**Hydraulic robot arm kit: product brief**

**Who and why**
- Children from 10 years, science clubs and school workshops. They build the arm themselves and learn how water carries force.
- Kind of product: a desktop robot arm, worked by hand through small water cylinders. No battery, no mains.

**What it must do**
- Lift 50 g as far as 280 mm out from its turning axis, and as high as 350 mm above the table (not both at once).
- Pick pieces up from the table it stands on.
- Turn 240° at the base and 160° at the hand.
- Hold blocks up to 40 mm wide, squeezing with less than 8 N so that a paper cup survives.
- Also pick up smooth, flat pieces that offer nothing to grip.
- Keep its pose when the user lets go, with 50 g held.

**In the user's hands**
- No control needs more than 20 N.
- A 30 N shove on a control, with the arm held fast, must break nothing.
- Stands free on a desk, without clamps, and does not tip.
- Built with a cross-head screwdriver and a cutter only.

**Limits**
- Base on the desk: at most 300 mm wide and 320 mm deep.
- Mass, built and filled: at most 1 kg.
- Used indoors, often wet, with tap water.
- Toy safety to EN 71-1.

**Business**
- 100,000 kits a year.
- Factory cost at most 9 US dollars, for a shop price near 45.

**Maker**
- A toy moulder with its own toolroom.
- Its largest tool takes a part of 300 × 250 mm.
- There is no assembly line and no machining after moulding: pieces go into the box as they leave the press.

# The design

**What the brief asks of the joints**

The arm needs six motions: base, shoulder, elbow, wrist pitch, wrist roll and grip. I estimate the moving parts at 60 g for the upper arm, 50 g forearm, 40 g wrist and 60 g hand, plus the 50 g load. At full reach that is about 0.5 N·m at the shoulder.

The other load case is the shove. A grip sits 58.5 mm from its lever's axle. With 30 N on it, and 0.5 N·m lost in friction, the shortest crank (13.5 mm) pushes with 93 N when it stands square to its rod. On a 14 mm piston that is 6 bar. Near the lever's forward end the crank's arm shrinks to 9 mm, and the pressure rises to 9 bar. I calculate the cylinders at 9 and keep a wide margin in the stress.

**Where the levers go, and how the base turns**

| Choice | Taken | Rejected, and why |
|---|---|---|
| Turret and levers | Turret in front of five lever bays, which stand 35.5 mm apart on each side of the crank's spine | Side by side: 223 mm of levers and spine + 101 = 324 mm, over the limit |
| Base drive | Crank and worm | Cylinder with the roll axis's 14 mm bore, rack and pinion: even 240° on an 8 mm radius is 34 mm of stroke, and a master has 27 |
| Holding a pose | Friction brake on each lever | A tap in each circuit: five more leak points, and the user must remember them |
| Shoulder and elbow cranks | 13.5 mm | 24 mm like the others: 27 N × 24 mm = 0.65 N·m, more than the brake holds |

The arm uses an upper link of 121 mm and a forearm of 123 mm. The console, the drum and two front feet are separate and screwed together.

**Water: two bores, matched volumes**

Wrist pitch sets the masters' bore. Its slave has a 10 mm bore and moves 48 mm. A 10 mm master would need the same 48 mm; a 14 mm one needs 48 / 1.96 = 24.4 mm, which fits. Four masters therefore share one 14 mm barrel. The gripper's master is 10 mm.

A master is filled fully drawn out. A shoulder on its rod meets the collar there, and so meters the water. The elbow and shoulder rods differ in this shoulder and must not be swapped.

| Axis | Worst need at the cylinder | Available from 20 N on the control |
|---|---|---|
| Shoulder | 0.5 N·m / 36 mm = 14 N | 25 N at 3.2 bar |
| Elbow | 0.36 N·m / 33 mm = 11 N | 25 N at 3.2 bar |
| Wrist pitch | 0.15 N·m / 21 mm = 7 N | 14 N at 1.8 bar |
| Wrist roll | about 11 N under full grip (estimate) | 28 N pushing, at most 15 N by suction |
| Base | pivot friction | hand crank, 16.5 turns to one |

**Letting go without the arm sinking**

In each lever a spring presses two rubber pads on the console's walls with 14 N, 20.3 mm from the axle. With friction of 0.8 they hold 2 × 14 × 0.8 × 20.3 = 455 N·mm, and the seals add about 50. The shoulder asks 14 × 1.96 × 13.5 = 370 N·mm, so the margin is about 1.35.

The price is a stiff lever: (500 + 370) / 58.5 = 15 N to lift the load at full reach.

The worm has a 4 mm pitch radius and a lead of 3.14 mm. Its slope is 0.125, so plastic on plastic, with a friction of about 0.2, should hold the base. The wheel has 21 teeth of module 1. The centre distance of 14.5 mm puts the shaft, and the spine above it, off the middle.

**A grip that does not crush**

Lever 1 feeds the hand through a spring-loaded relief cylinder. It opens at 0.8 bar and takes the lever's whole stroke by 1.6 bar. At most 25 N then reaches the gripper's rod. Through an 11 mm sector and links with at least 23 mm of lever, each finger presses with no more than 25 × 11 / (2 × 23) = 6 N, before friction.

The rod's rack is a row of rings, so the hand can roll round it. The same rod pushes out the air piston of a suction cup on the hand's nose. With the fingers unclipped, drawing lever 1 back sucks the cup on to a flat piece.

**Standing free**

Two steel bars, 77 g together, lie about 225 mm behind the front feet: 17,300 g·mm. The load hangs 257 mm in front of them: 12,900 g·mm. The bars alone outweigh it. More steel would eat the mass limit. They sit under screwed covers, so no loose metal is within reach.

**Materials and processes**

At 100,000 a year, a 40 s cycle fills 1,100 press hours per tool, so moulding suits nearly everything. The cost aim decides three things: plain pivots instead of bearings, repeated mouldings (one hand shell used twice, one slave barrel for shoulder and elbow), and blanked steel for the weights.

| Pieces | Material | Process and what it asks |
|---|---|---|
| Console, drum, toothed crank, turntable, arm, forearm, brackets, levers, fingers, collars | ABS | Injection moulded; walls mostly 1.8 to 2.3 mm, 0.6° draft |
| Other gears, worm shaft, rods, pivot pins, inner links | Acetal | Injection moulded; slides well on ABS and PC |
| Barrels, wrist housing and lid, hand shells | Clear blue PC | Injection moulded; shows the water; bores undrafted apart from lead-ins |
| Piston seals | EPDM | Compression moulded |
| Suction cup | Silicone | Compression moulded |
| Brake pads, sponges | Natural rubber, foam | Die cut |
| Two weights | Mild steel, plated | Blanked from strip |

At 9 bar a 14 mm barrel with a 1.4 mm wall carries 0.9 × 7 / 1.4 = 4.5 MPa round its wall. Its flat floor carries about 16 MPa. PC, which yields at about 60, takes both.

Bought in: 52 tapping screws of 2.6 mm in three lengths, and soft tube. The eight springs are coiled from spring wire.

**Tubes**

Six tubes, 80 to 560 mm long, push on to barbed nipples without clamps. Five climb a comb behind the turret and loop behind the arm, which gives the slack for turning. A bracket keeps them off the elbow.

**Building and service**

1. Console: weights, tube post, crank, then levers and masters. Levers enter from below, leaning forward, and masters from above at a steep angle; both lock as they are swung into place. Then relief cylinder, drum and feet.
2. Hand, wrist, forearm, upper arm and turret, each as a group.
3. Turret into the drum; worm wheel, shaft and two bearing caps from below.
4. Circuits filled under water, tubes laid, comb screwed on, binders clipped on last.

Collars unclip, so a seal can be oiled or changed.

**Check against the brief**

- Reach 280 mm: met with the fingers, about 300 mm to the middle of the load. Missed with the cup, 260 mm. A longer nose would stand between the fingers, so I ask the buyer whether 260 mm will do for flat pieces.
- Height 350 mm: met, about 415 mm to the middle of a load in the fingers and 375 mm with the cup.
- Picking from the table: met with the fingers, whose tips reach about 150 mm below a wrist pin that comes down to 95 mm. The cup only just touches the table, with shoulder and elbow both at their low ends. It has 0.7 mm in hand, which 0.3 mm less travel at the elbow piston uses up, so the elbow must get more travel downward.
- Base 240°, hand 160°: met, 270° and 180°.
- Blocks of 40 mm: met, the pads open to 48 mm.
- Squeeze under 8 N: met, 6 N at most.
- Flat pieces: a job for the cup, once the fingers are off; its hold is to be tested.
- Lifting and holding 50 g: to be tested. The margin of 1.35 assumes dry pads; below a friction of 0.56 the shoulder sinks at full reach. If wet pads fall below that, the brake springs must press harder.
- Control force 20 N: about 16 N with pivot friction, to be tested.
- 30 N shove: missed by the crank: 30 N × 15.5 mm × 16.5 = 7.7 N·m at the worm wheel, and if friction eats three quarters, 180 N is still too much for its small teeth; the wheel must drive the turret through a slip clutch. Its slip torque, between what turning the arm asks and what the teeth stand, and its room in the drum are still to be worked out. The model below still lacks the clutch and the suckers named in the next point, and both must be in before it is released. The roll rack can get 73 N, 4.6 mm off the middle of its back. A back of 5 × 1.95 mm would then see about 100 MPa, so it is 7 mm wide and 2.45 mm thick: 73 × 4.6 / 7.0 = 48 MPa in bending and 4 MPa along it, where acetal yields at about 65; the notches of the tooth roots lie on the compressed side. Barrels have margin; tube ends to be tested.
- Free standing: missed. A loaded lever can slide the console, so the other hand steadies it: 16 N on a grip meets only 9 N of weight. Tipping is to be tested. Suckers must replace the foam under the feet and the rear deck, sunk into the mouldings so that the robot stands no higher: at its lowest the wrist pin is 95.3 mm above the table, and the cup reaches just 96 mm below the pin. Their size, and the room for them in the narrow feet and beside the steel bars, are still to be worked out. Their hold against sliding and tipping is to be tested.
- Base size: met, 242 × 273 mm of the 300 × 320 mm allowed.
- Mass: met as modelled, 0.90 kg, or 0.96 kg if the water comes on top. That leaves 40 g for the suckers and the clutch, so the mass is to be checked again with them in.
- Tools: met. The largest piece, the console, is 242 × 187 mm, and the press takes 300 × 250 mm. Building needs a cross-head screwdriver, and a cutter for the tubes. The screws cut their own threads, so no moulding is machined.
- Wet use: met by the plastics and rubber seals; the plating and the grip of wet brake pads are to be tested. The bare steel springs would rust: they must be of stainless wire, and their forces worked out anew.
- EN 71-1: to be tested.
- Cost: not costed; repeated mouldings, plain pivots and blanked weights serve it. The sum against 9 US dollars must be done before release.

Weak spots I accept:
- The arm gives sideways by about 1.5 mm per newton at the load (estimate).
- With the hand fully up, the wrist gives about 3° under load (estimate).
- Suction returns the roll axis with little to spare. This one stays open until it is tried under full grip; if the hand sticks, the roll rack needs a return spring.
- Until the slip clutch and the suckers are in, a side push of about 3 N should slide the robot first (estimate). Suckers will end that sliding, so the clutch must give way to such a push as well.

design.py (build123d, millimetres) builds the pieces and their assembly, and ends with product, the parts list, where each made piece names the folder of its shop programs. Its other words: bodies: what moves as one, the first standing still; joins: how the copies of a body hold; joints: a tree, each at 0 in the pose drawn; stops: copies that meet at the end of a range; loops: pins that close a linkage; couples: gears, screws, belts and cables; followers: pushed along until they touch; springs: their two ends; cables: drawn only; order: each copy with the way it comes from, and how far; show: about six seconds of the product at work; prop: only held or worked on; yearly: how many are made in a year; spec: the ratings, loads, sizes and flows of such a product; turn: leaves its place by turning; drives: what moves each axis; tools: tool points with their payload. Part 1 of 4:

FILE: design.py
"""Hydraulic robot arm kit: five levers move five axes by water, and a crank turns the base through a worm."""

from functools import cache
from math import acos, asin, atan2, ceil, copysign, cos, degrees, dist, pi, radians, sin, tan

from build123d import *


# ---------------------------------------------------------------- Sizes
# The arm points to -y, the console lies at +y, and levers 1 and 2 are on the +x side.
AXES = {"x": Axis.X, "y": Axis.Y, "z": Axis.Z}
WALL, BASE_WALL, RIB, DRAFT = 1.8, 2.3, 1.4, 0.6
TAPER = tan(radians(DRAFT))
PLAY, PRESS = 0.2, 0.08  # on a diameter
MODULE, PRESSURE, BACKLASH = 1.0, 20, 0.4
SCREW_D, LONG_SCREW, SHORT_SCREW, GRIP_SCREW, WASHER_D = 2.6, 10, 7, 20, 8
PILOT, THROUGH, BOSS, HEAD_ROOM = 2.1, 2.9, 5.6, 5.6
SPONGE = 2  # the mouldings stand this far above the table
PIVOT_D = 4  # trunnions and rod pins

# Cylinders
SMALL, LARGE, BARREL_WALL = 10, 14, 1.4  # bores and wall
GAIN = (LARGE / SMALL) ** 2
WRIST_BAR, ARM_BAR = (2, 3), (3, 4.5)  # rated and peak: from 21 and 27 N on the grips of levers 2 and 3, from 18 and 24 N on those of 4 and 5
RELIEF_BAR, ABUSE_BAR = (0.8, 1.6), 8  # the relief piston lifts, and ends its stroke; 36 N on lever 4 or 5 while the arm is held
CAP_LONG, CAP_NOSE, CAP_SQUEEZE, DISC_THICK = 5.4, 1.9, 0.6, 1.5
BUTTON_D, BUTTON_END, BUTTON_BACK, STEM_D = 5.4, -4.4, -2.4, 3.7  # the piston head that the cap is stretched over
SPARE = 0.5  # of stroke: a lever meets its stop before any piston meets its collar
COLLAR_SKIRT, COLLAR_LID, COLLAR_WINDOW, LUG_WIDE, LUG_HIGH = 4.6, 1.5, (7.4, 1.9), 4.6, 0.45
NIPPLE_D, BARB_D, NIPPLE_BORE, NIPPLE_LONG, TUBE_D = 3.3, 3.9, 1.2, 6, 3.8  # for a tube of 2.5 bore
MASTER_FLOOR, MASTER_MOUTH, MASTER_EYE = 4.8, 37.5, 10.6
SLAVE_FLOOR, SLAVE_MOUTH, TRUNNION_END, TRUNNION_FLATS = 2.5, 41.5, 10.8, 2.9
ROD_WIDE, ROD_THICK, WRIST_RIB, FORK_GAP, FORK_WIDE, FORK_EYE, ROD_PIN = 6, 3.4, (2.8, 7.2), 3.4, 6.6, 6.6, 3.6
BLADE = {SMALL: 6.8, LARGE: 11}  # height of a master's rod
MASTER_SHORTEST = {SMALL: 49, LARGE: 54.4}  # pin to pin, with the cap on the floor

# Console
SPINE_X, SPINE_HALF, SPINE_TOP, FLANK_TOP = 14.5, 10.8, 30, 20
BAY_FIRST, BAY_PITCH = 39, 35.5
BAYS = [SPINE_X + BAY_FIRST + k * BAY_PITCH for k in (1, 0)] + [SPINE_X - BAY_FIRST - k * BAY_PITCH for k in range(3)]
RAILS = sorted({bay + side * BAY_PITCH / 2 for bay in BAYS for side in (-1, 1)})
RAIL_HALF, RAIL_LOW, RAIL_TOP, BAY_FRONT, BAY_REAR = 5.25, 5, 13, 64, 161
MASTER_PIVOT, LEVER_AXLE, MASTER_ENTRY = (72, 15.5), (137, 13.5), 62
BRAKE_R, BRAKE_IN, BRAKE_OUT, BRAKE_SKIN = 25, 9.5, 16.7, 2
AXLE_D, AXLE_END, AXLE_FLATS, LEVER_ENTRY = 6, 13, 4.4, 50  # a lever goes in leaning this far forward
WING_TOP, WING_HOLE, WING_BOSS, DRUM_SCREW = 24, (110, 56), (82, 45), (47, 36)
REAR_DECK, REAR_TOP, REAR_CORNER, REAR_APEX, REAR_BEAM = 18.5, 24, 173, 202, 18
BAR_START, BAR_HIGH, BAR_THICK, BAR_SCREW, BAR_LONG = 8, 10, 6, 5.9, {1: 65, -1: 100}
POST_SCREWS, POST_Y, COMB_Y, COMB_SCREWS, COMB_SEAT = (-4.8, 4.8), 59, 70, [(-16.5, 90), (16.5, 90)], 3.2
POST_TUBES, TUBE_LANES = [(58.5, 60), (61.8, 80)], [5 * k for k in (2, 1, 0, -1, -2)]
H0_FLOOR, H0_Z, H0_LONG = 72, 32.5, 47

# Levers: their bores, and their cranks (radius, and degrees ahead of the lever). The short crank suits the short strokes of elbow and shoulder
CRANKS = {"gripper": (24, 42), "roll": (24, 26), "wrist": (24, 34), "arm": (13.5, 42)}
BORES, KINDS = [SMALL] + 4 * [LARGE], ["gripper", "roll", "wrist", "arm", "arm"]
LEVER_FOOT, TONGUE_TOP, LEVER_TOP, GRIP_R, GRIP_D, GRIP_LONG = 31, 45, 56.5, 58.5, 10, 24
LOBE_THICK, CORE_HALF, CARRIER_IN, CARRIER_OUT, PAD_OUT, SPRING_FLOOR = 3, 3.1, 3.8, 8.6, 9.9, 5.6
PAD_R, PAD_SIZE, PAD_THICK, KEY_R, KEY_SIZE, SPRING_HOLE = 20.3, (8, 7), 3, 10.5, (6, 2.4), 5.9
CORE_FLANK, CORE_WEB, CATCH_R = ((5.3, PAD_R), (4.1, LEVER_FOOT)), 1.1, 7.6

# Base drive
SHAFT_Z, SHAFT_D, WORM_R, WORM_HALF = 15.5, 7, 4, 8
WHEEL_TEETH, PINION_TEETH, CROWN_TEETH = 21, 22, 28
CRANK_Y, CRANK_DECK, CRANK_FLOOR, CRANK_TOP, HANDLE_R, CRANK_ANGLE = 190, 24, 27.9, 36.5, 15.5, 157
BEARINGS_Y, LIP_Y, PINION_Y, HANDLE_PEG = (63, 156), 71.5, 165, CRANK_TOP + 2.7
SPINDLE_SQUARE, WHEEL_FLOOR, SLEEVE_LOW = 10.8, 14, 21.8
JOURNAL_D, JOURNAL_Y, WORM_CAP_Z, WORM_CAP_SCREW = 5, -12, 9, (SPINE_X, -18.5)
SHAFT_COLLAR_D, PINION_COLLAR, LIP_HALF = 12, PINION_Y - 3.25, 3.3
SHAFT_CAP_Z, SHAFT_CAP_HALF, SHAFT_CAP_FRONT, SHAFT_CAP_SCREWS = RAIL_LOW + 2.2, 15.7, 155.6, [(SPINE_X + side * 12.6, 158.6) for side in (1, -1)]

# Turret
DRUM_R, DRUM_TOP, TABLE_R, TABLE_TOP, SPINDLE_D = 46, 41, 50, 53.5, 14
FOOT_ANGLES, FOOT_HOLE, FOOT_SCREW, FOOT_TOP = (-40, -140), 72.5, 41, 15
HUB_TOP, HUB_SCREWS = 44.5, [(12.5, 0), (0, 12.5), (-12.5, 0), (0, -12.5)]
CHEEK_IN, CHEEK_OUT, CHEEK_BOSS, CHEEK_SCREWS = 10.3, 17.9, 13.7, (-14.5, 11)

# Arm. Its middle plane lies ARM_X beside the base axis; places are (y, z).
ARM_X, SHOULDER, ELBOW = 7, (22, 68), (23, 119)  # the elbow is measured from the shoulder
PIN_D, WRIST_PIN_D = 10, 6
SHOULDER_HEADS, ELBOW_HEAD = (-14.4, 19.6), -18.2  # where the tapered pins have their full size
SHOULDER_WEB, ELBOW_WEB = (4, 6), (12, 14)  # the webs that the pins are screwed to
EAR, SHOULDER_PIN = (-22, 65), (24, 45)  # from the shoulder: pivot of I4, rod end of I5
I5_X, I5_PIVOT = -22.5, (-22, 64.5)
UPPER_HALF, COLUMN_BACK, COVER_FACE, HEAD_FACE, EAR_IN = 10, 6.4, 21, 23, 7.2
COLUMN_SEAM, BRACE_TOP, TAB_BACK = 15, 17, 4.8
COVER_SCREWS, FAR_SCREWS = [(7, 67), (21, 61.5), (19.1, 99.4), (34, 97)], [(1, 43.8), (15, 50.2)]
FOREARM, FORE_RISE, FORE_HALF, ROOT_FAR, ROOT_NEAR = 123, 6.5, 11.5, -18, 6.1
ELBOW_PIN, POST_PIN = (-38, -3.3), (-83, 29)  # from the elbow: rod ends of I4 and I3
FORE_SCREWS, POST_KEYS = [(-17.5, 8.4), (-19, -5), (-92, 4)], [(-101, -3), (-88.6, 13.6)]
POST_HALF, CLIP_Y, CLIP_LANES = 5.5, (-12.5, -5.5), [(13.5, 17.2), (8.5, 17.2)]
WRIST_DROP, ROLL_HEIGHT, HORN, LINK_DROP = 13.5, 15, (10, 30), 3
BRACKET_IN, BRACKET_OUT, BRACKET_SCREWS, WRIST_SEAT = 6, 14, [(-2, 31), (-24, 0.8)], {1: 11.5, -1: 10.4}
I3_COLLAR, I3_LONG, CAP_TABS, RAIL_IN, RAIL_OUT = 76, 62, (72, 86), 8.8, 13.1
FLOOR_GROOVE, GROOVE_DEEP = (1.6, 8.4), 0.5
COLLAR_SEAT_D, COLLAR_SEAT_Y = 15.85, (I3_COLLAR + 0.4, I3_COLLAR + 0.4 + WALL)  # link and cap close round the wrist cylinder's collar
ROLL, ROLL_TEETH, RACK_Y, I2_Z = 18, 16, -46, 5.9
I1_FLOOR, BOX_REAR, BOX_FRONT, LID_FRONT, BOX_HALF = -2.5, -37, -56, -60.5, 13.5
BOX_LOW, BOX_HIGH, BOX_SCREWS = -11.3, 15.2, [(-9.6, -7.4), (9.6, -7.4)]
NECK_D, RACK_HALF, RACK_BACK = 13, 3.5, 11.7

# Hand, for the finger on the +x side; places are (x, y) from the wrist pin
IDLER, IDLER_TEETH, SECTOR_TEETH, RING_R = (9, -74), 12, 22, 3
INNER_PIVOT, OUTER_PIVOT, FINGER_LINK = (24, -82), (39, -82), 26
PIVOT_SPAN, LINK_HALF = OUTER_PIVOT[0] - INNER_PIVOT[0], 4.5
FINGER_PIN, PIN_TIP, PIN_SEAT = 4, 3, 7.4
GEAR_HALF, JAW_PLAY, LINK_STOP = 1.9, 0.9, (30.2, -76.4)  # the rod takes up so much play before shut pads press
PLUG_D, PLUG_FACE, PLUG_BACK, PLUG_FLANGE, PLUG_STROKE = 10, -92.2, -81, 1.2, 2.6  # the cup's air piston, drawn back
NOSE_D, NOSE_LUGS, NOSE_FLOOR, CUP_STEM, CUP_BACK = 14, (-87.9, -86.7), -88.4, 14.2, -90.2
KEY_RAIL, KEY_END, KEY_FLOOR = (-73.6, -71), 10.2, 3.5  # the rail that a knuckle slides in on
LATCH_Y, LATCH_ROOT, CATCH_X, CATCH_TOP, CATCH_DEEP = (-78.6, -74.6), 28.4, 16.6, 13.2, 0.8
JAW_SET, JAW_DRAWN, JAW_OPEN = 11.9, 33, 48  # pad face inside the inner pin; gaps between the pads
HAND_REAR, HAND_FRONT, WING_HALF, KNUCKLE_TOP, FINGER_HALF = -61.2, -89, 6.4, 13, 9
HAND_SCREWS, KNUCKLE_SCREW, CUP_D, CUP_RIM = [(15.6, -65), (9.5, -84.9)], (33, -72.5), 27, -96

# Ranges, in degrees from the pose as drawn
RANGES = {"base": (-135, 135), "shoulder": (-3, 42), "elbow": (-41, 3), "wrist pitch": (-33, 65), "wrist roll": (-90 - ROLL, 90 - ROLL)}


# ---------------------------------------------------------------- Sketches and features
# A shape is a list of corners (u, v) or (u, v, radius), or one (u, v, radius) for a circle.
# Seen along x, u and v are y and z; along y they are x and z; along z they are x and y.
def disc(u, v, d):
    return [(u, v, d / 2)]


def rect(u0, u1, v0, v1, r=0):
    return [(u0, v0, r), (u1, v0, r), (u1, v1, r), (u0, v1, r)]


def centred(long, wide, r=0):
    return rect(-long / 2, long / 2, -wide / 2, wide / 2, r)


def polar(radius, angle):
    return radius * cos(radians(angle)), radius * sin(radians(angle))


def placed(shape, u=0, v=0, angle=0):
    c, s = polar(1, angle)
    return [(u + c * p[0] - s * p[1], v + s * p[0] + c * p[1], *p[2:]) for p in shape]


def flipped(shape):
    return [(-p[0], *p[1:]) for p in shape]


def symmetric(half):
    return half + flipped(half)[::-1]


def strip(a, b, width):
    """A rib from a to b."""
    return placed(rect(0, dist(a, b), -width / 2, width / 2), *a, degrees(atan2(b[1] - a[1], b[0] - a[0])))


def belt(*wheels):
    """The outline that runs anticlockwise round circles (u, v, radius); radius 0 is a corner."""
    ways = [atan2(b[1] - a[1], b[0] - a[0]) - asin((b[2] - a[2]) / dist(a[:2], b[:2])) for a, b in zip(wheels, wheels[1:] + wheels[:1])]
    corners = []
    for k, (u, v, r) in enumerate(wheels):
        turn = (ways[k] - ways[k - 1]) % (2 * pi)
        steps = ceil(turn / 2.1) if r else 1
        for i in range(steps):
            way, reach = ways[k - 1] + turn * (i + 0.5) / steps, r and r / cos(turn / steps / 2)
            corners.append((u + reach * sin(way), v - reach * cos(way), r))
    return corners


def outline(shape, inset=0, least=0):
    """The face of a shape, set in by inset; outside corners of a radius under least are left sharp."""
    if len(shape) == 1:
        u, v, r = shape[0]
        return Face(Wire([Edge.make_circle(r - inset, Plane((u, v, 0)).rotated((0, 0, 37)))]))
    if sum(a[0] * b[1] - a[1] * b[0] for a, b in zip(shape, shape[1:] + shape[:1])) < 0:
        shape = shape[::-1]
    points, bends, edges = [Vector(*p[:2]) for p in shape], [], []
    for k, corner in enumerate(points):
        come, go = (corner - points[k - 1]).normalized(), (points[(k + 1) % len(points)] - corner).normalized()
        turn, inward = atan2(come.cross(go).Z, come.dot(go)), Vector(0, 0, 1).cross(come + go).normalized()
        r = shape[k][2] if len(shape[k]) > 2 else 0
        r = (r - inset if r - inset > least + 0.1 else 0) if turn > 0 else r and r + inset
        corner, run = corner + inward * (inset / cos(turn / 2)), r * tan(abs(turn) / 2)
        bends.append((corner - come * run, corner + inward * copysign(r / cos(turn / 2) - r, turn), corner + go * run))
    for k, (start, middle, end) in enumerate(bends):
        if (start - bends[k - 1][2]).length > 1e-5:
            edges.append(Edge.make_line(bends[k - 1][2], start))
        if (end - start).length > 1e-5:
            edges.append(Edge.make_three_point_arc(start, middle, end))
    return Face(Wire(edges))


def sketch(face, axis, at, way=1):
    """The face laid square to an axis at that level, looking along it (way 1) or against it."""
    face = {"x": Plane.YZ.offset(at), "y": Plane.XZ.offset(-at), "z": Plane.XY.offset(at)}[axis] * face
    return face if face.normal_at().dot(AXES[axis].direction) * way > 0 else -face


def drafted(shape, axis, a, b, angle, inset):
    """The shape extruded from level a to level b, its sides leaning in by the angle."""
    face = sketch(outline(shape, inset, abs(b - a) * tan(radians(angle))), axis, a, copysign(1, b - a))
    solid = Solid.extrude(face, AXES[axis].direction * (b - a))
    sides = [f for f in solid.faces() if abs(f.normal_at().dot(AXES[axis].direction)) < 0.5]
    return solid.draft(sides, Plane(face), angle) if angle else solid


def prism(shape, axis, a, b, draft=DRAFT, inset=0, bevel=0):
    """The shape from level a to level b, narrowing by the draft, its far edge bevelled."""
    neck = b - copysign(bevel, b - a)
    solid = drafted(shape, axis, a, neck, draft, inset)
    return solid.fuse(drafted(shape, axis, neck, b, 45, inset + abs(neck - a) * tan(radians(draft)))) if bevel else solid


def pad(shapes, axis, a, b, within=None, mode=Mode.ADD, **how):
    """Extrudes a shape, or a list of shapes; within trims them to another solid."""
    solids = [prism(shape, axis, a, b, **how) for shape in (shapes if isinstance(shapes[0], list) else [shapes])]
    add([s for solid in solids for s in (solid & within if within else solid).solids()], mode=mode)


def pocket(shapes, axis, a, b, **how):
    pad(shapes, axis, a, b, mode=Mode.SUBTRACT, **how)


def slab(shapes, axis, low, high, parting=None, **how):
    """A pad that is drafted both ways from the parting."""
    for end in (low, high):
        pad(shapes, axis, (low + high) / 2 if parting is None else parting, end, **how)


def peg(places, d, axis, a, b, mode=Mode.ADD, **how):
    """Plain round seats, without draft."""
    pad([disc(u, v, d) for u, v in places], axis, a, b, draft=0, mode=mode, **how)


def hole(places, d, axis, a, b):
    peg(places, d, axis, a, b, Mode.SUBTRACT)


def stud(places, d, axis, a, b, **how):
    """Round seats along the draw: they narrow from a to b, and have their size half way."""
    pad([disc(u, v, d + abs(b - a) * TAPER) for u, v in places], axis, a, b, **how)


def cored(places, d, axis, a, b):
    stud(places, d, axis, a, b, mode=Mode.SUBTRACT)


def side_view(shape, axis, reach=300):
    """All that lies behind a shape, seen along the axis."""
    return prism(shape, axis, -reach, reach, draft=0)


def turned(profile, axis="z", at=(0, 0), mode=Mode.ADD):
    """Revolves corners (radius, level) about the axis through at."""
    centre = {"x": (0, *at), "y": (at[0], 0, at[1]), "z": (*at, 0)}[axis]
    along, out = AXES[axis].direction, {"x": Vector(0, 0.8, 0.6), "y": Vector(0.8, 0, 0.6), "z": Vector(0.8, 0.6, 0)}[axis]
    return revolve(Plane(centre, x_dir=out, z_dir=out.cross(along)) * outline(profile), Axis(centre, along), mode=mode)


def gear(teeth, first=0, addendum=1.0):
    """An involute wheel whose first tooth points at that angle."""
    pitch = MODULE * teeth / 2
    base, root, tip = pitch * cos(radians(PRESSURE)), pitch - 1.25 * MODULE, pitch + addendum * MODULE
    involute = lambda r: tan(acos(base / r)) - acos(base / r)
    half = lambda r: degrees((pi * MODULE - BACKLASH) / 4 / pitch + involute(pitch) - involute(max(r, base)))
    low, edges = max(root, base), []
    for k in range(teeth):
        middle = first + 360 * k / teeth
        for side in (-1, 1):
            flank = [polar(r, middle + side * half(r)) for r in (low, (2 * low + tip) / 3, tip)]
            edges.append(Edge.make_three_point_arc(*flank))
            if low > root:
                edges.append(Edge.make_line(polar(root, middle + side * half(low)), flank[0]))
        edges.append(Edge.make_three_point_arc(*(polar(tip, middle + side * half(tip)) for side in (-1, 0, 1))))
        edges.append(Edge.make_three_point_arc(*(polar(root, middle + a) for a in (half(low), 180 / teeth, 360 / teeth - half(low)))))
    return Face(Wire(edges))


def tooth_flanks(middle, pitch_line, way, addendum=1.0):
    """Four corners of a rack's tooth, root to root; it points in the direction way."""
    half = lambda h: (pi * MODULE - BACKLASH) / 4 - h * tan(radians(PRESSURE))
    return [(middle + side * half(h), pitch_line + way * h) for side, h in ((-1, -1.25), (-1, addendum), (1, addendum), (1, -1.25))]


# ---------------------------------------------------------------- Places and strokes
def swung(point, pivot, angle):
    """A place (y, z) turned about a pivot by an angle about x."""
    return placed([(point[0] - pivot[0], point[1] - pivot[1])], *pivot, angle)[0]


def side_of(frame, place=(0, 0)):
    """Where a place (y, z) of a frame lies, seen from the side."""
    return tuple((frame * Pos(0, *place)).position)[1:]


def aimed(x, start, end, flip=1):
    """A cylinder's frame: its origin at start, its z toward end."""
    return Location(Plane((x, *start), x_dir=(flip, 0, 0), z_dir=(0, end[0] - start[0], end[1] - start[1])))


UPPER = Pos(ARM_X, *SHOULDER)
FORE = UPPER * Location((0, *ELBOW), (-FORE_RISE, 0, 0))
WRIST = FORE * Location((0, -FOREARM, 0), (WRIST_DROP, 0, 0))
ROLLER = WRIST * Pos(0, 0, ROLL_HEIGHT)
HAND = ROLLER * Rot(0, ROLL, 0)

# Pin-to-pin lengths of the three arm cylinders: as drawn, and at both ends of the range
I5_PIN, I4_PIVOT, I4_PIN = side_of(UPPER, SHOULDER_PIN), side_of(UPPER, EAR), side_of(FORE, ELBOW_PIN)
I3_PIN, HORN_PIN = side_of(FORE, POST_PIN), side_of(WRIST, HORN)
i5_length = lambda angle: dist(I5_PIVOT, swung(I5_PIN, SHOULDER, angle))
i4_length = lambda angle: dist(I4_PIVOT, swung(I4_PIN, side_of(FORE), angle))
i3_length = lambda angle: (dist(I3_PIN, swung(HORN_PIN, side_of(WRIST), angle)) ** 2 - LINK_DROP ** 2) ** 0.5
I5_SPAN, I4_SPAN, I3_SPAN = (sorted(map(length, RANGES[joint])) for length, joint in ((i5_length, "shoulder"), (i4_length, "elbow"), (i3_length, "wrist pitch")))
LINK = Location((ARM_X, *HORN_PIN), (degrees(atan2(I3_PIN[1] - HORN_PIN[1], I3_PIN[0] - HORN_PIN[0]) + atan2(LINK_DROP, i3_length(0))), 0, 0))
I3_FLOOR = I3_COLLAR + COLLAR_LID + I3_LONG


def rod_for(shortest, longest, floor, mouth):
    """Length of a rod whose cap bottoms at the shortest length, and of the shoulder that meets the collar just past the longest."""
    return round(shortest - floor - CAP_LONG, 1), round(mouth - floor - CAP_LONG - (longest - shortest) - SPARE, 1)


I5_ROD, I5_STOP = rod_for(*I5_SPAN, SLAVE_FLOOR, SLAVE_MOUTH)
I4_ROD, I4_STOP = rod_for(*I4_SPAN, SLAVE_FLOOR, SLAVE_MOUTH)
I3_ROD, I3_STOP = rod_for(I3_FLOOR - I3_SPAN[1], I3_FLOOR - I3_SPAN[0], 0, I3_LONG)

# Wrist: where the roll piston stands at mid roll, and the fingers' links at each gap
I2_MIDDLE, I2_RACK = -25.6, 43
ROLL_MM = radians(1) * ROLL_TEETH * MODULE / 2  # of the rack, for each degree of roll
link_angle = lambda gap: degrees(asin((gap / 2 + JAW_SET - INNER_PIVOT[0]) / FINGER_LINK))
JAW_MM = radians(1) * SECTOR_TEETH * MODULE / 2  # of the gripper's rod, for each degree of the links
SPREAD = link_angle(JAW_DRAWN)
I1_TRAVEL = ((SPREAD - link_angle(JAW_OPEN)) * JAW_MM, (SPREAD - link_angle(0)) * JAW_MM)
I1_PISTON = I1_FLOOR - CAP_LONG - 0.1 + I1_TRAVEL[0]
PLUG_FLOOR = PLUG_FACE + 1.4
I1_ROD = round(I1_PISTON - I1_TRAVEL[1] - JAW_PLAY - PLUG_FLOOR + PLUG_STROKE, 1)  # it ends its stroke with the cup's plug fully forward
FINGER_AT = placed([(0, -FINGER_LINK)], *INNER_PIVOT, SPREAD)[0]

# Masters. Each sweeps just the water that its slave takes; lever 1 sweeps a little more, into the relief cylinder.
H0_LIFT, H0_STEM, H0_SURPLUS = 2, 17.5, 1
H0_PISTON = CAP_LONG + H0_LIFT
STROKES = {  # how far each master's rod goes in, for a value of its joint
    "grip": lambda mm: mm * GAIN,
    "wrist roll": lambda angle: angle * ROLL_MM,
    "wrist pitch": lambda angle: (i3_length(0) - i3_length(angle)) / GAIN,
    "elbow": lambda angle: (i4_length(angle) - i4_length(0)) / GAIN,
    "shoulder": lambda angle: (i5_length(angle) - i5_length(0)) / GAIN,
}
SWEEPS = [(I1_TRAVEL[0] * GAIN - H0_LIFT, (I1_TRAVEL[1] + JAW_PLAY) * GAIN - H0_LIFT + H0_SURPLUS)] + [sorted(map(STROKES[joint], RANGES[joint])) for joint in list(STROKES)[1:]]
MASTER_LENGTHS = [MASTER_SHORTEST[bore] + push for bore, (pull, push) in zip(BORES, SWEEPS)]  # as drawn
MASTER_SPANS = [(length - push, length - pull) for length, (pull, push) in zip(MASTER_LENGTHS, SWEEPS)]
MASTER_ROD, MASTER_STOP = ({bore: rod_for(*MASTER_SPANS[BORES.index(bore)], MASTER_FLOOR, MASTER_MOUTH)[k] for bore in BORES} for k in (0, 1))
ELBOW_MASTER_STOP, SHOULDER_MASTER_STOP = (rod_for(*span, MASTER_FLOOR, MASTER_MOUTH)[1] for span in MASTER_SPANS[3:])  # a master is filled fully drawn out, so its shoulder meters the water


def lean_at(kind, length):
    """How far a lever leans back from upright when its master has that length."""
    (radius, lead), reach = CRANKS[kind], dist(MASTER_PIVOT, LEVER_AXLE)
    rise = asin((MASTER_PIVOT[1] - LEVER_AXLE[1]) / reach)
    return lead - 90 + degrees(rise + acos((reach ** 2 + radius ** 2 - length ** 2) / (2 * reach * radius)))


LEANS = [lean_at(kind, length) for kind, length in zip(KINDS, MASTER_LENGTHS)]
REAR_LEANS = [lean_at(kind, span[1]) for kind, span in zip(KINDS, MASTER_SPANS)]
LEVER_PINS = [swung((LEVER_AXLE[0], LEVER_AXLE[1] + CRANKS[kind][0]), LEVER_AXLE, CRANKS[kind][1] - lean) for kind, lean in zip(KINDS, LEANS)]


# ---------------------------------------------------------------- Cylinders
# Each lies along z with its mouth upward and its pivot along x.
def barrel(bore, floor, mouth, lead_in=3):
    """The tube, with two lugs at its mouth for the collar. The bore runs without draft, to seal."""
    r = bore / 2 + BARREL_WALL
    turned([(0, floor - 1.7), (r, floor - 1.4, 0.8), (r, mouth), (bore / 2 + 0.4, mouth), (bore / 2 + (lead_in - 0.9) * TAPER, mouth - 0.9), (bore / 2, mouth - lead_in), (bore / 2, floor), (0, floor)])
    rim = turned([(r - 0.5, mouth - 1.8), (r + LUG_HIGH, mouth - 1.8), (r + LUG_HIGH, mouth - 1.4), (r - 0.2, mouth - 0.1), (r - 0.5, mouth - 0.1)], mode=Mode.PRIVATE)
    pad(centred(LUG_WIDE, 3 * r), "z", mouth - 2, mouth, draft=0, within=rim)


def nipple(axis, at, root, tip, inside):
    """The barbed spigot that a tube is pushed on, and its waterway."""
    way, shank, barb = copysign(1, tip - root), NIPPLE_D / 2, BARB_D / 2
    rim = [(barb + 0.1, NIPPLE_LONG - 0.2), (shank, NIPPLE_LONG - 1.2), (shank, 2.6), (barb, 2.5), (barb, 2.2), (shank - 0.25, 0)]
    turned([(0, root), (barb + 0.15, root), *((r, tip - way * back) for r, back in rim), (0, tip)], axis, at)
    hole([at], NIPPLE_BORE, axis, inside, tip)


def piston(bore):
    """The head that carries the rubber cap; the cap seats on z = 0."""
    button, r = BUTTON_D / 2, (bore - PLAY) / 2
    turned([(0, BUTTON_END), (button - 0.6, BUTTON_END), (button, BUTTON_END + 0.6), (button, BUTTON_BACK - 0.05), (STEM_D / 2, BUTTON_BACK), (STEM_D / 2, -0.05), (r, 0.05), (r, DISC_THICK - 0.1), (0, DISC_THICK + 0.1)])


def port(bore):
    return bore / 2 + BARREL_WALL + NIPPLE_LONG


@cache
def make_master_barrel(bore):
    with BuildPart() as part:
        # Jaws that hook on the console's two pegs
        slab(belt((0, 0, 3.7), (3.2, MASTER_FLOOR - 0.3, 0), (-3.2, MASTER_FLOOR - 0.3, 0)), "x", -MASTER_EYE, MASTER_EYE)
        barrel(bore, MASTER_FLOOR, MASTER_MOUTH)
        slab(disc(0, 0, PIVOT_D + 0.06), "x", -MASTER_EYE, MASTER_EYE, draft=-0.5, mode=Mode.SUBTRACT)
        slab([(0, -1.75), (0, 1.75), (-1.3, 1.75), (-4.2, 2.5), (-4.2, -2.5), (-1.3, -1.75)], "x", -MASTER_EYE, MASTER_EYE, draft=-0.5, inset=0.06, mode=Mode.SUBTRACT)
        nipple("y", (0, MASTER_FLOOR + 0.9), bore / 2 + 0.5, port(bore), bore / 2 - 1)
    return part.part


@cache
def make_master_rod(bore, stop):
    """An H-section whose fork springs over the lever's two pegs; the shoulder keeps the piston in its barrel."""
    long, high, eye = MASTER_ROD[bore], BLADE[bore] / 2, FORK_EYE / 2
    with BuildPart() as part:
        piston(bore)
        blade = side_view([(-high, 0.5), (high, 0.5), (high, long - 24, 20), (eye, long + eye, 3), (-eye, long + eye, 3), (-high, long - 24, 20)], "x")
        cheek = rect(FORK_GAP / 2, FORK_WIDE / 2, 1, long + 4)
        slab([cheek, flipped(cheek)], "y", -high - 1, high + 1, within=blade)
        pad(rect(-2, 2, 1, long - 12), "y", -0.9, 0.9, draft=0)
        hole([(0, long)], ROD_PIN + PLAY, "x", -FORK_WIDE, FORK_WIDE)
        for side in (-1, 1):  # ramps that lead the pegs to the eyes
            pocket(symmetric([(FORK_GAP / 2 - 0.1, side * 1.7), (FORK_GAP / 2 + 0.95, side * (eye + 0.7))]), "z", long - 1.4, long + 1.4, draft=0)
        pad(rect(-bore / 2 + 0.3, bore / 2 - 0.3, 1, stop), "y", -0.7, 0.7, draft=0)
    return part.part


@cache
def make_cap(bore):
    """Rubber piston seal, oiled with silicone. Two thin lips press on the bore with 6 to 11 N, so suction alone draws it back; pressure spreads the front one, suction the rear one.
    Its nose meets the barrel's floor, which keeps the lips off the ports and leaves the water a way round."""
    r, tip, nose = bore / 2, (bore + CAP_SQUEEZE) / 2, BUTTON_D / 2 + 0.8
    front, rear = CAP_NOSE - CAP_LONG, -0.3
    lip = lambda end, way: [(r - 1.48, end + way), (r - 1.15, end + way), (r - 0.6, end), (tip - 0.05, end), (tip, end + way * 0.3), (r - 0.3, end + way * 1.4)]
    crown = [(nose, front), (r - 1.6, front)] if r - 1.6 > nose else []
    with BuildPart() as part:
        turned([(0, -CAP_LONG), (nose - 0.6, -CAP_LONG), (nose - 0.05, 0.6 - CAP_LONG), *crown, *lip(front, 1), *lip(rear, -1)[::-1], (r - 1.55, -0.05),
                (STEM_D / 2 + 0.02, -0.05), (STEM_D / 2 + 0.02, BUTTON_BACK), (BUTTON_D / 2, BUTTON_BACK), (BUTTON_D / 2, BUTTON_END), (0, BUTTON_END)])
    return part.part


def collar(bore):
    """A lid whose skirt has a window for each of the barrel's lugs; the mouth lies on z = 0."""
    inner = bore / 2 + BARREL_WALL + PLAY / 2
    turned([(0, 0), (inner, 0), (inner + 0.05, 0.6 - COLLAR_SKIRT), (inner + 0.4, -COLLAR_SKIRT), (inner + 1.35, -COLLAR_SKIRT), (inner + 1.4, 0), (inner + 1.38, COLLAR_LID, 0.6), (0, COLLAR_LID)])
    pocket(collar_window(), "y", -bore, bore, draft=0)


def collar_window():
    """Wider than the lug, so that the band below it can spring."""
    return placed(centred(*COLLAR_WINDOW), 0, -COLLAR_WINDOW[1] / 2)


@cache
def make_master_collar(bore):
    with BuildPart() as part:
        collar(bore)
        ear = rect(bore / 2 + 2.2, bore / 2 + 3.7, -1.5, 1.5)
        pad([ear, flipped(ear)], "z", 0, 1 - COLLAR_SKIRT)
        pocket(rect(-FORK_WIDE / 2 - 0.2, FORK_WIDE / 2 + 0.2, -BLADE[bore] / 2 - 0.15, BLADE[bore] / 2 + 0.15, 0.2), "z", -0.5, 2, draft=0)
    return part.part


@cache
def make_slave_collar(rod):
    """For a rod of that depth. Open at one side, so that it goes on behind the rod's cross head."""
    with BuildPart() as part:
        collar(SMALL)
        pad(rect(-SMALL / 2 - 3.5, -SMALL / 2 - 2.2, -1.5, 1.5), "z", 0, 1 - COLLAR_SKIRT)
        pocket(rect(-ROD_WIDE / 2 - 0.15, SMALL, -rod / 2 - 0.1, rod / 2 + 0.1), "z", -COLLAR_SKIRT, 2, draft=0.5, inset=-0.05)
    return part.part


@cache
def make_slave_barrel():
    """The shoulder's and the elbow's; two shoulders centre it between its bearings."""
    with BuildPart() as part:
        r = PIVOT_D / 2
        for side in (-1, 1):
            turned([(u, side * v) for u, v in ((0, 0), (r, 0), (r, EAR_IN - 1.7), (3, EAR_IN - 1.6), (3, EAR_IN - 0.25), (r, EAR_IN - 0.2), (r, TRUNNION_END - 0.4), (r - 0.4, TRUNNION_END), (0, TRUNNION_END))], "x")
        flat = rect(TRUNNION_FLATS / 2, 3, -3, 3)  # they pass the posts' throats only while the barrel stands upright
        for side in (-1, 1):
            pocket([flat, flipped(flat)], "x", side * (EAR_IN - 0.2), side * TRUNNION_END, draft=0)
        barrel(SMALL, SLAVE_FLOOR, SLAVE_MOUTH)
        nipple("y", (0, SLAVE_FLOOR + 0.9), SMALL / 2 + 0.5, port(SMALL), SMALL / 2 - 1)
    return part.part


@cache
def make_wrist_barrel():
    """Its floor lies on z = 0; two ribs locate it in the wrist link."""
    with BuildPart() as part:
        barrel(SMALL, 0, I3_LONG, lead_in=16)
        nipple("z", (0, 0), -1, -1.6 - NIPPLE_LONG, 1)
        pocket(centred(*FLOOR_GROOVE, 0.5), "z", 0, -GROOVE_DEEP)  # leads the water round the cap's nose when that lies on the port
        key = rect(SMALL / 2 + 0.5, SMALL / 2 + 3.7, I3_LONG - 19, I3_LONG - 15)
        pad([key, flipped(key)], "y", -1, 1, draft=0)
    return part.part


def slave_rod(long, stop):
    piston(SMALL)
    pad(rect(-ROD_WIDE / 2, ROD_WIDE / 2, -ROD_THICK / 2, ROD_THICK / 2, 0.6), "z", 1, long, draft=0)
    pad(rect(-0.8, 0.8, -SMALL / 2 + 0.4, SMALL / 2 - 0.4), "z", 1, stop, draft=0)  # ends the stroke at the collar


@cache
def make_elbow_rod():
    with BuildPart() as part:
        slave_rod(I4_ROD, I4_STOP)
        turned([(0, -9.5), (1.6, -9.5), (PIVOT_D / 2 - 0.05, -9.1), (PIVOT_D / 2 - 0.05, 9.1), (1.6, 9.5), (0, 9.5)], "x", (0, I4_ROD))
    return part.part


@cache
def make_shoulder_rod():
    with BuildPart() as part:
        slave_rod(I5_ROD - 3, I5_STOP)
        slab(disc(0, I5_ROD, 9), "x", -5, 5, bevel=0.5)
        hole([(0, I5_ROD)], 5.4 + PLAY, "x", -5, 5)
    return part.part


@cache
def make_wrist_rod():
    """A cross section, deep in the plane in which it would buckle (at 60 N). Its head is a frame whose cross pin clicks into the wrist post."""
    with BuildPart() as part:
        piston(SMALL)
        pad(centred(ROD_WIDE, 2), "z", 1, I3_ROD - 5.5, draft=0)
        for half, end in ((WRIST_RIB[1] / 2, I3_ROD - 5.2), (SMALL / 2 - 0.35, I3_STOP)):  # the rib, and its shoulder for the collar
            slab(rect(-WRIST_RIB[0] / 2, WRIST_RIB[0] / 2, 1, end), "y", -half, half)
        side = side_view(belt((0, I3_ROD, 3.2), (-2.2, I3_ROD - 7, 0), (2.2, I3_ROD - 7, 0)), "x")
        slab([rect(3.2, 5.8, I3_ROD - 6.9, I3_ROD + 4), rect(-5.8, -3.2, I3_ROD - 6.9, I3_ROD + 4), rect(-4, 4, I3_ROD - 6.8, I3_ROD - 4.9)], "y", -4, 4, within=side)
        peg([(0, I3_ROD)], PIVOT_D - 0.4, "x", -4, 4)
    return part.part


@cache
def make_relief_barrel():
    """H0: lever 1 feeds the side nipple, and the upper one leads on to the hand; the water passes round the nose of the seated cap."""
    with BuildPart() as part:
        barrel(SMALL, 0, H0_LONG)
        nipple("y", (0, 0.9), SMALL / 2 + 0.5, port(SMALL), SMALL / 2 - 1)
        nipple("x", (0, 0.9), -SMALL / 2 - 0.5, -port(SMALL), 1 - SMALL / 2)
    return part.part


@cache
def make_relief_piston():
    with BuildPart() as part:
        piston(SMALL)
        turned([(0, 1), (1.9, 1), (1.9, H0_STEM - 0.5), (1.4, H0_STEM), (0, H0_STEM)])  # guides the spring
    return part.part


@cache
def make_relief_cap():
    with BuildPart() as part:
        collar(SMALL)
        rests = SPINE_TOP - H0_Z + 0.1
        pad(symmetric([(SPINE_HALF, rests), (SPINE_HALF, 0), (9.4, 0.6), (8.6, 9.6, 7.5)]), "z", 0, COLLAR_LID + 1.2, bevel=0.5)
        feet = rect(7.4, SPINE_HALF, rests, 0)
        pad([feet, flipped(feet)], "z", 0, -COLLAR_SKIRT)
        hole([(0, -2.5)], 1.4, "z", -0.5, COLLAR_LID + 2)  # lets the air out behind the piston
    return part.part


@cache
def make_spring(outer, wire, fitted):
    """The room that its coils take"""
    with BuildPart() as part:
        turned(rect(outer / 2 - wire, outer / 2, 0, fitted))
    return part.part


# ---------------------------------------------------------------- Levers
# Each piece stands upright along z, with the axle along x through the origin.
TONGUE, TONGUE_TAPER = rect(-CORE_HALF, CORE_HALF, -3.7, 4.1), 1.8


@cache
def make_lever_core(kind):
    """Axle, pegs for the rod's fork and tongue for the lever; the versions differ by where the pegs stand."""
    radius, lead = CRANKS[kind]
    end = FORK_WIDE / 2 - 0.1
    flat = placed(rect(AXLE_FLATS / 2, 4, -4, 4), angle=-LEVER_ENTRY)
    ramp = side_view(symmetric([(end + 0.2, -3), (end + 0.2, -0.1), (FORK_GAP / 2 + 0.2, ROD_PIN / 2 + 0.1)]), "y")  # spreads the fork
    with BuildPart() as part:
        slab(belt((0, 0, 4.6), *((*at, 0) for at in CORE_FLANK), (-3.7, LEVER_FOOT, 0), (-5.3, PAD_R, 0)), "x", -CORE_HALF, CORE_HALF)
        slab(belt((-2, 2, 0), (-2, radius + 6, 0), (*polar(radius, 90 + lead), 4)), "x", -LOBE_THICK / 2, LOBE_THICK / 2, draft=0)
        pad(TONGUE, "z", LEVER_FOOT - 0.4, TONGUE_TOP, draft=TONGUE_TAPER, inset=0.05, bevel=0.4)
        for side in (-1, 1):
            stud([(0, 0)], AXLE_D, "x", 0, side * AXLE_END, bevel=0.3)
            pocket([flat, placed(flat, angle=180)], "x", side * AXLE_END, side * CARRIER_OUT, draft=0)
            pad(placed(centred(*KEY_SIZE, 0.6), 0, KEY_R), "x", side * 2, side * (CARRIER_OUT - 1.2), bevel=0.3)
            add(Rot(lead, 0, 0) * Pos(0, 0, radius) * (prism(disc(0, 0, ROD_PIN), "x", 0, side * end, draft=0) & ramp))
            pocket(disc(0, 0, 2.2), "x", side * AXLE_END, side * 1)
            pocket([rect(-2.7, 2.7, 4.8, 8.7), rect(-3, 3, 12.6, 15.8)], "x", side * (CORE_HALF + 0.1), side * CORE_WEB)
            pocket(rect(-1.3, 1.7, 25, 36.4), "x", side * (CORE_HALF + 0.1), side * 1.5)
        hole([(0, PAD_R)], SPRING_HOLE, "x", -CORE_HALF, CORE_HALF)
        pocket(rect(-2.4, 2.4, 5.2, CATCH_R), "x", -CORE_HALF, CORE_HALF, draft=0)  # the carriers' hooks pass here
        cored([(0, 0)], PILOT, "z", TONGUE_TOP, 38)
    return part.part


@cache
def make_carrier():
    """Slides on the axle and the key, with the spring straight behind its pad; a hook keeps it on the core. It lies along x from its inner face."""
    thick, ledge, top = CARRIER_OUT - CARRIER_IN, -CARRIER_IN - CORE_WEB - 0.2, CATCH_R - 0.1
    hook = [(0.5, top - 1.1), (0.5, top + 0.05), (ledge, top), (ledge, top + 0.55), (ledge - 0.4, top + 0.55), (ledge - 1.6, top - 0.3), (ledge - 1.6, top - 0.9)]
    with BuildPart() as part:
        pad(belt((0, 0, 4.8), (3.4, PAD_R + 2.9, 2), (-3.4, PAD_R + 2.9, 2)), "x", 0, thick)
        pad(rect(0.2, 2.2, 0, KEY_R), "x", 0.5, ledge - 2, within=side_view(hook, "y"))
        hole([(0, 0)], AXLE_D + PLAY + 0.1, "x", 0, thick)
        pocket(placed(centred(*KEY_SIZE, 0.6), 0, KEY_R), "x", 0, thick, inset=-0.15)
        pocket(rect(-0.7, 3, top - 0.05, KEY_R), "x", thick, ledge)  # frees the hook's ledge
        hole([(0, PAD_R)], SPRING_HOLE, "x", 0, SPRING_FLOOR - CARRIER_IN)
        pocket(placed(centred(*PAD_SIZE, 0.5), 0, PAD_R), "x", thick, PAD_OUT - PAD_THICK - CARRIER_IN, draft=0)
    return part.part


@cache
def make_brake_pad():
    """It lies flat on z = 0, a little larger than its pocket."""
    with BuildPart() as part:
        pad(centred(*PAD_SIZE, 0.5), "z", 0, PAD_THICK, draft=0, inset=-0.05)
    return part.part


@cache
def make_lever():
    with BuildPart() as part:
        side = side_view([(-5.4, LEVER_FOOT), (5.8, LEVER_FOOT), (5.1, 46, 25), (3, LEVER_TOP), (-3, LEVER_TOP), (-4.7, 46, 25)], "x")
        pad(rect(-4.8, 4.8, -7, 8), "z", LEVER_FOOT + 0.2, LEVER_TOP, draft=2.1, within=side)
        pad(rect(-6.2, 6.2, -1.6, 2), "z", LEVER_FOOT + 0.2, LEVER_FOOT + 6, bevel=0.5)  # lugs at its foot
        pocket(TONGUE, "z", LEVER_FOOT, TONGUE_TOP, draft=TONGUE_TAPER, inset=-0.02)
        cored([(0, 0)], THROUGH + 0.1, "z", LEVER_TOP, TONGUE_TOP - 0.5)
        for floor, end in ((2.8, TONGUE_TOP + 1.3), (3.75, LEVER_FOOT + 7)):
            pocket([rect(floor, 6, -1.3, 1.7), rect(-6, -floor, -1.3, 1.7)], "z", LEVER_TOP, end)
        pocket(rect(-0.8, 0.8, -6, -2.6), "z", LEVER_TOP, TONGUE_TOP + 1.5)
    return part.part


@cache
def make_grip():
    """Its axis lies along x through the origin."""
    seat = LEVER_TOP - GRIP_R
    with BuildPart() as part:
        r, end = GRIP_D / 2, GRIP_LONG / 2
        turned([(0, -end), (r - 0.6, 0.3 - end, 3.6), (r + 0.2, -4, 20), (r + 0.2, 4, 20), (r - 0.6, end - 0.3, 3.6), (0, end)], "x")
        pad(rect(-5.4, 5.4, -5, 5.15, 1), "z", 0, -r - 0.8)
        pocket(rect(-4.15, 4.15, -3.75, 3.9), "z", -r - 0.8, seat)
        pocket([rect(5.5, 9.6, -2.2, 2.2, 1), rect(-9.6, -5.5, -2.2, 2.2, 1)], "z", -r - 1, 2)
        pocket(disc(0, 0, HEAD_ROOM), "z", r + 1, seat + 2.5)
        hole([(0, 0)], THROUGH, "z", seat, r)
    return part.part


# ---------------------------------------------------------------- Console
def rear_edge(side):
    """Inner end and heading of a rear beam's back edge."""
    inner, outer = (SPINE_X + side * 16.5, REAR_APEX), (RAILS[-1] + 1.5 if side > 0 else RAILS[0] - 1.5, REAR_CORNER)
    return inner, outer, degrees(atan2(outer[1] - inner[1], outer[0] - inner[0]))


def on_beam(side, shape):
    """A shape drawn along a rear beam: u outward from its inner end, v forward from its middle."""
    inner, _, heading = rear_edge(side)
    return placed([(p[0], -side * (p[1] + REAR_BEAM / 2), *p[2:]) for p in shape], *inner, heading)


AXLE_BORES = [(BAYS[1] - AXLE_END - 0.4, RAILS[-1] + 3), (BAYS[2] + AXLE_END + 0.4, RAILS[0] - 3)]
BAR_LOW = REAR_TOP - BASE_WALL - BAR_HIGH


def bar_screw(side):
    """The screw of the cover under a bar."""
    return on_beam(side, [(BAR_START + BAR_LONG[side] / 2, BAR_SCREW)])[0]


def stop_fin(bay, lean):
    """Its slope lies against the flank of a lever's core at that lean."""
    (low_y, low_z), (high_y, high_z) = placed(CORE_FLANK, *LEVER_AXLE, -lean)
    top = ((low_y + 3 * high_y) / 4, (low_z + 3 * high_z) / 4)
    side = [(low_y, RAIL_LOW), (BAY_REAR + 2, RAIL_LOW), (BAY_REAR + 2, REAR_DECK - 1), (max(top[0], BAY_REAR + 2) + 0.3, REAR_DECK - 1), top, (low_y, low_z)]
    return prism(rect(bay - 1.4, bay + 1.4, low_y + 0.2, BAY_REAR + 8), "z", RAIL_LOW, LEVER_AXLE[1] + BRAKE_R) & side_view(side, "x")
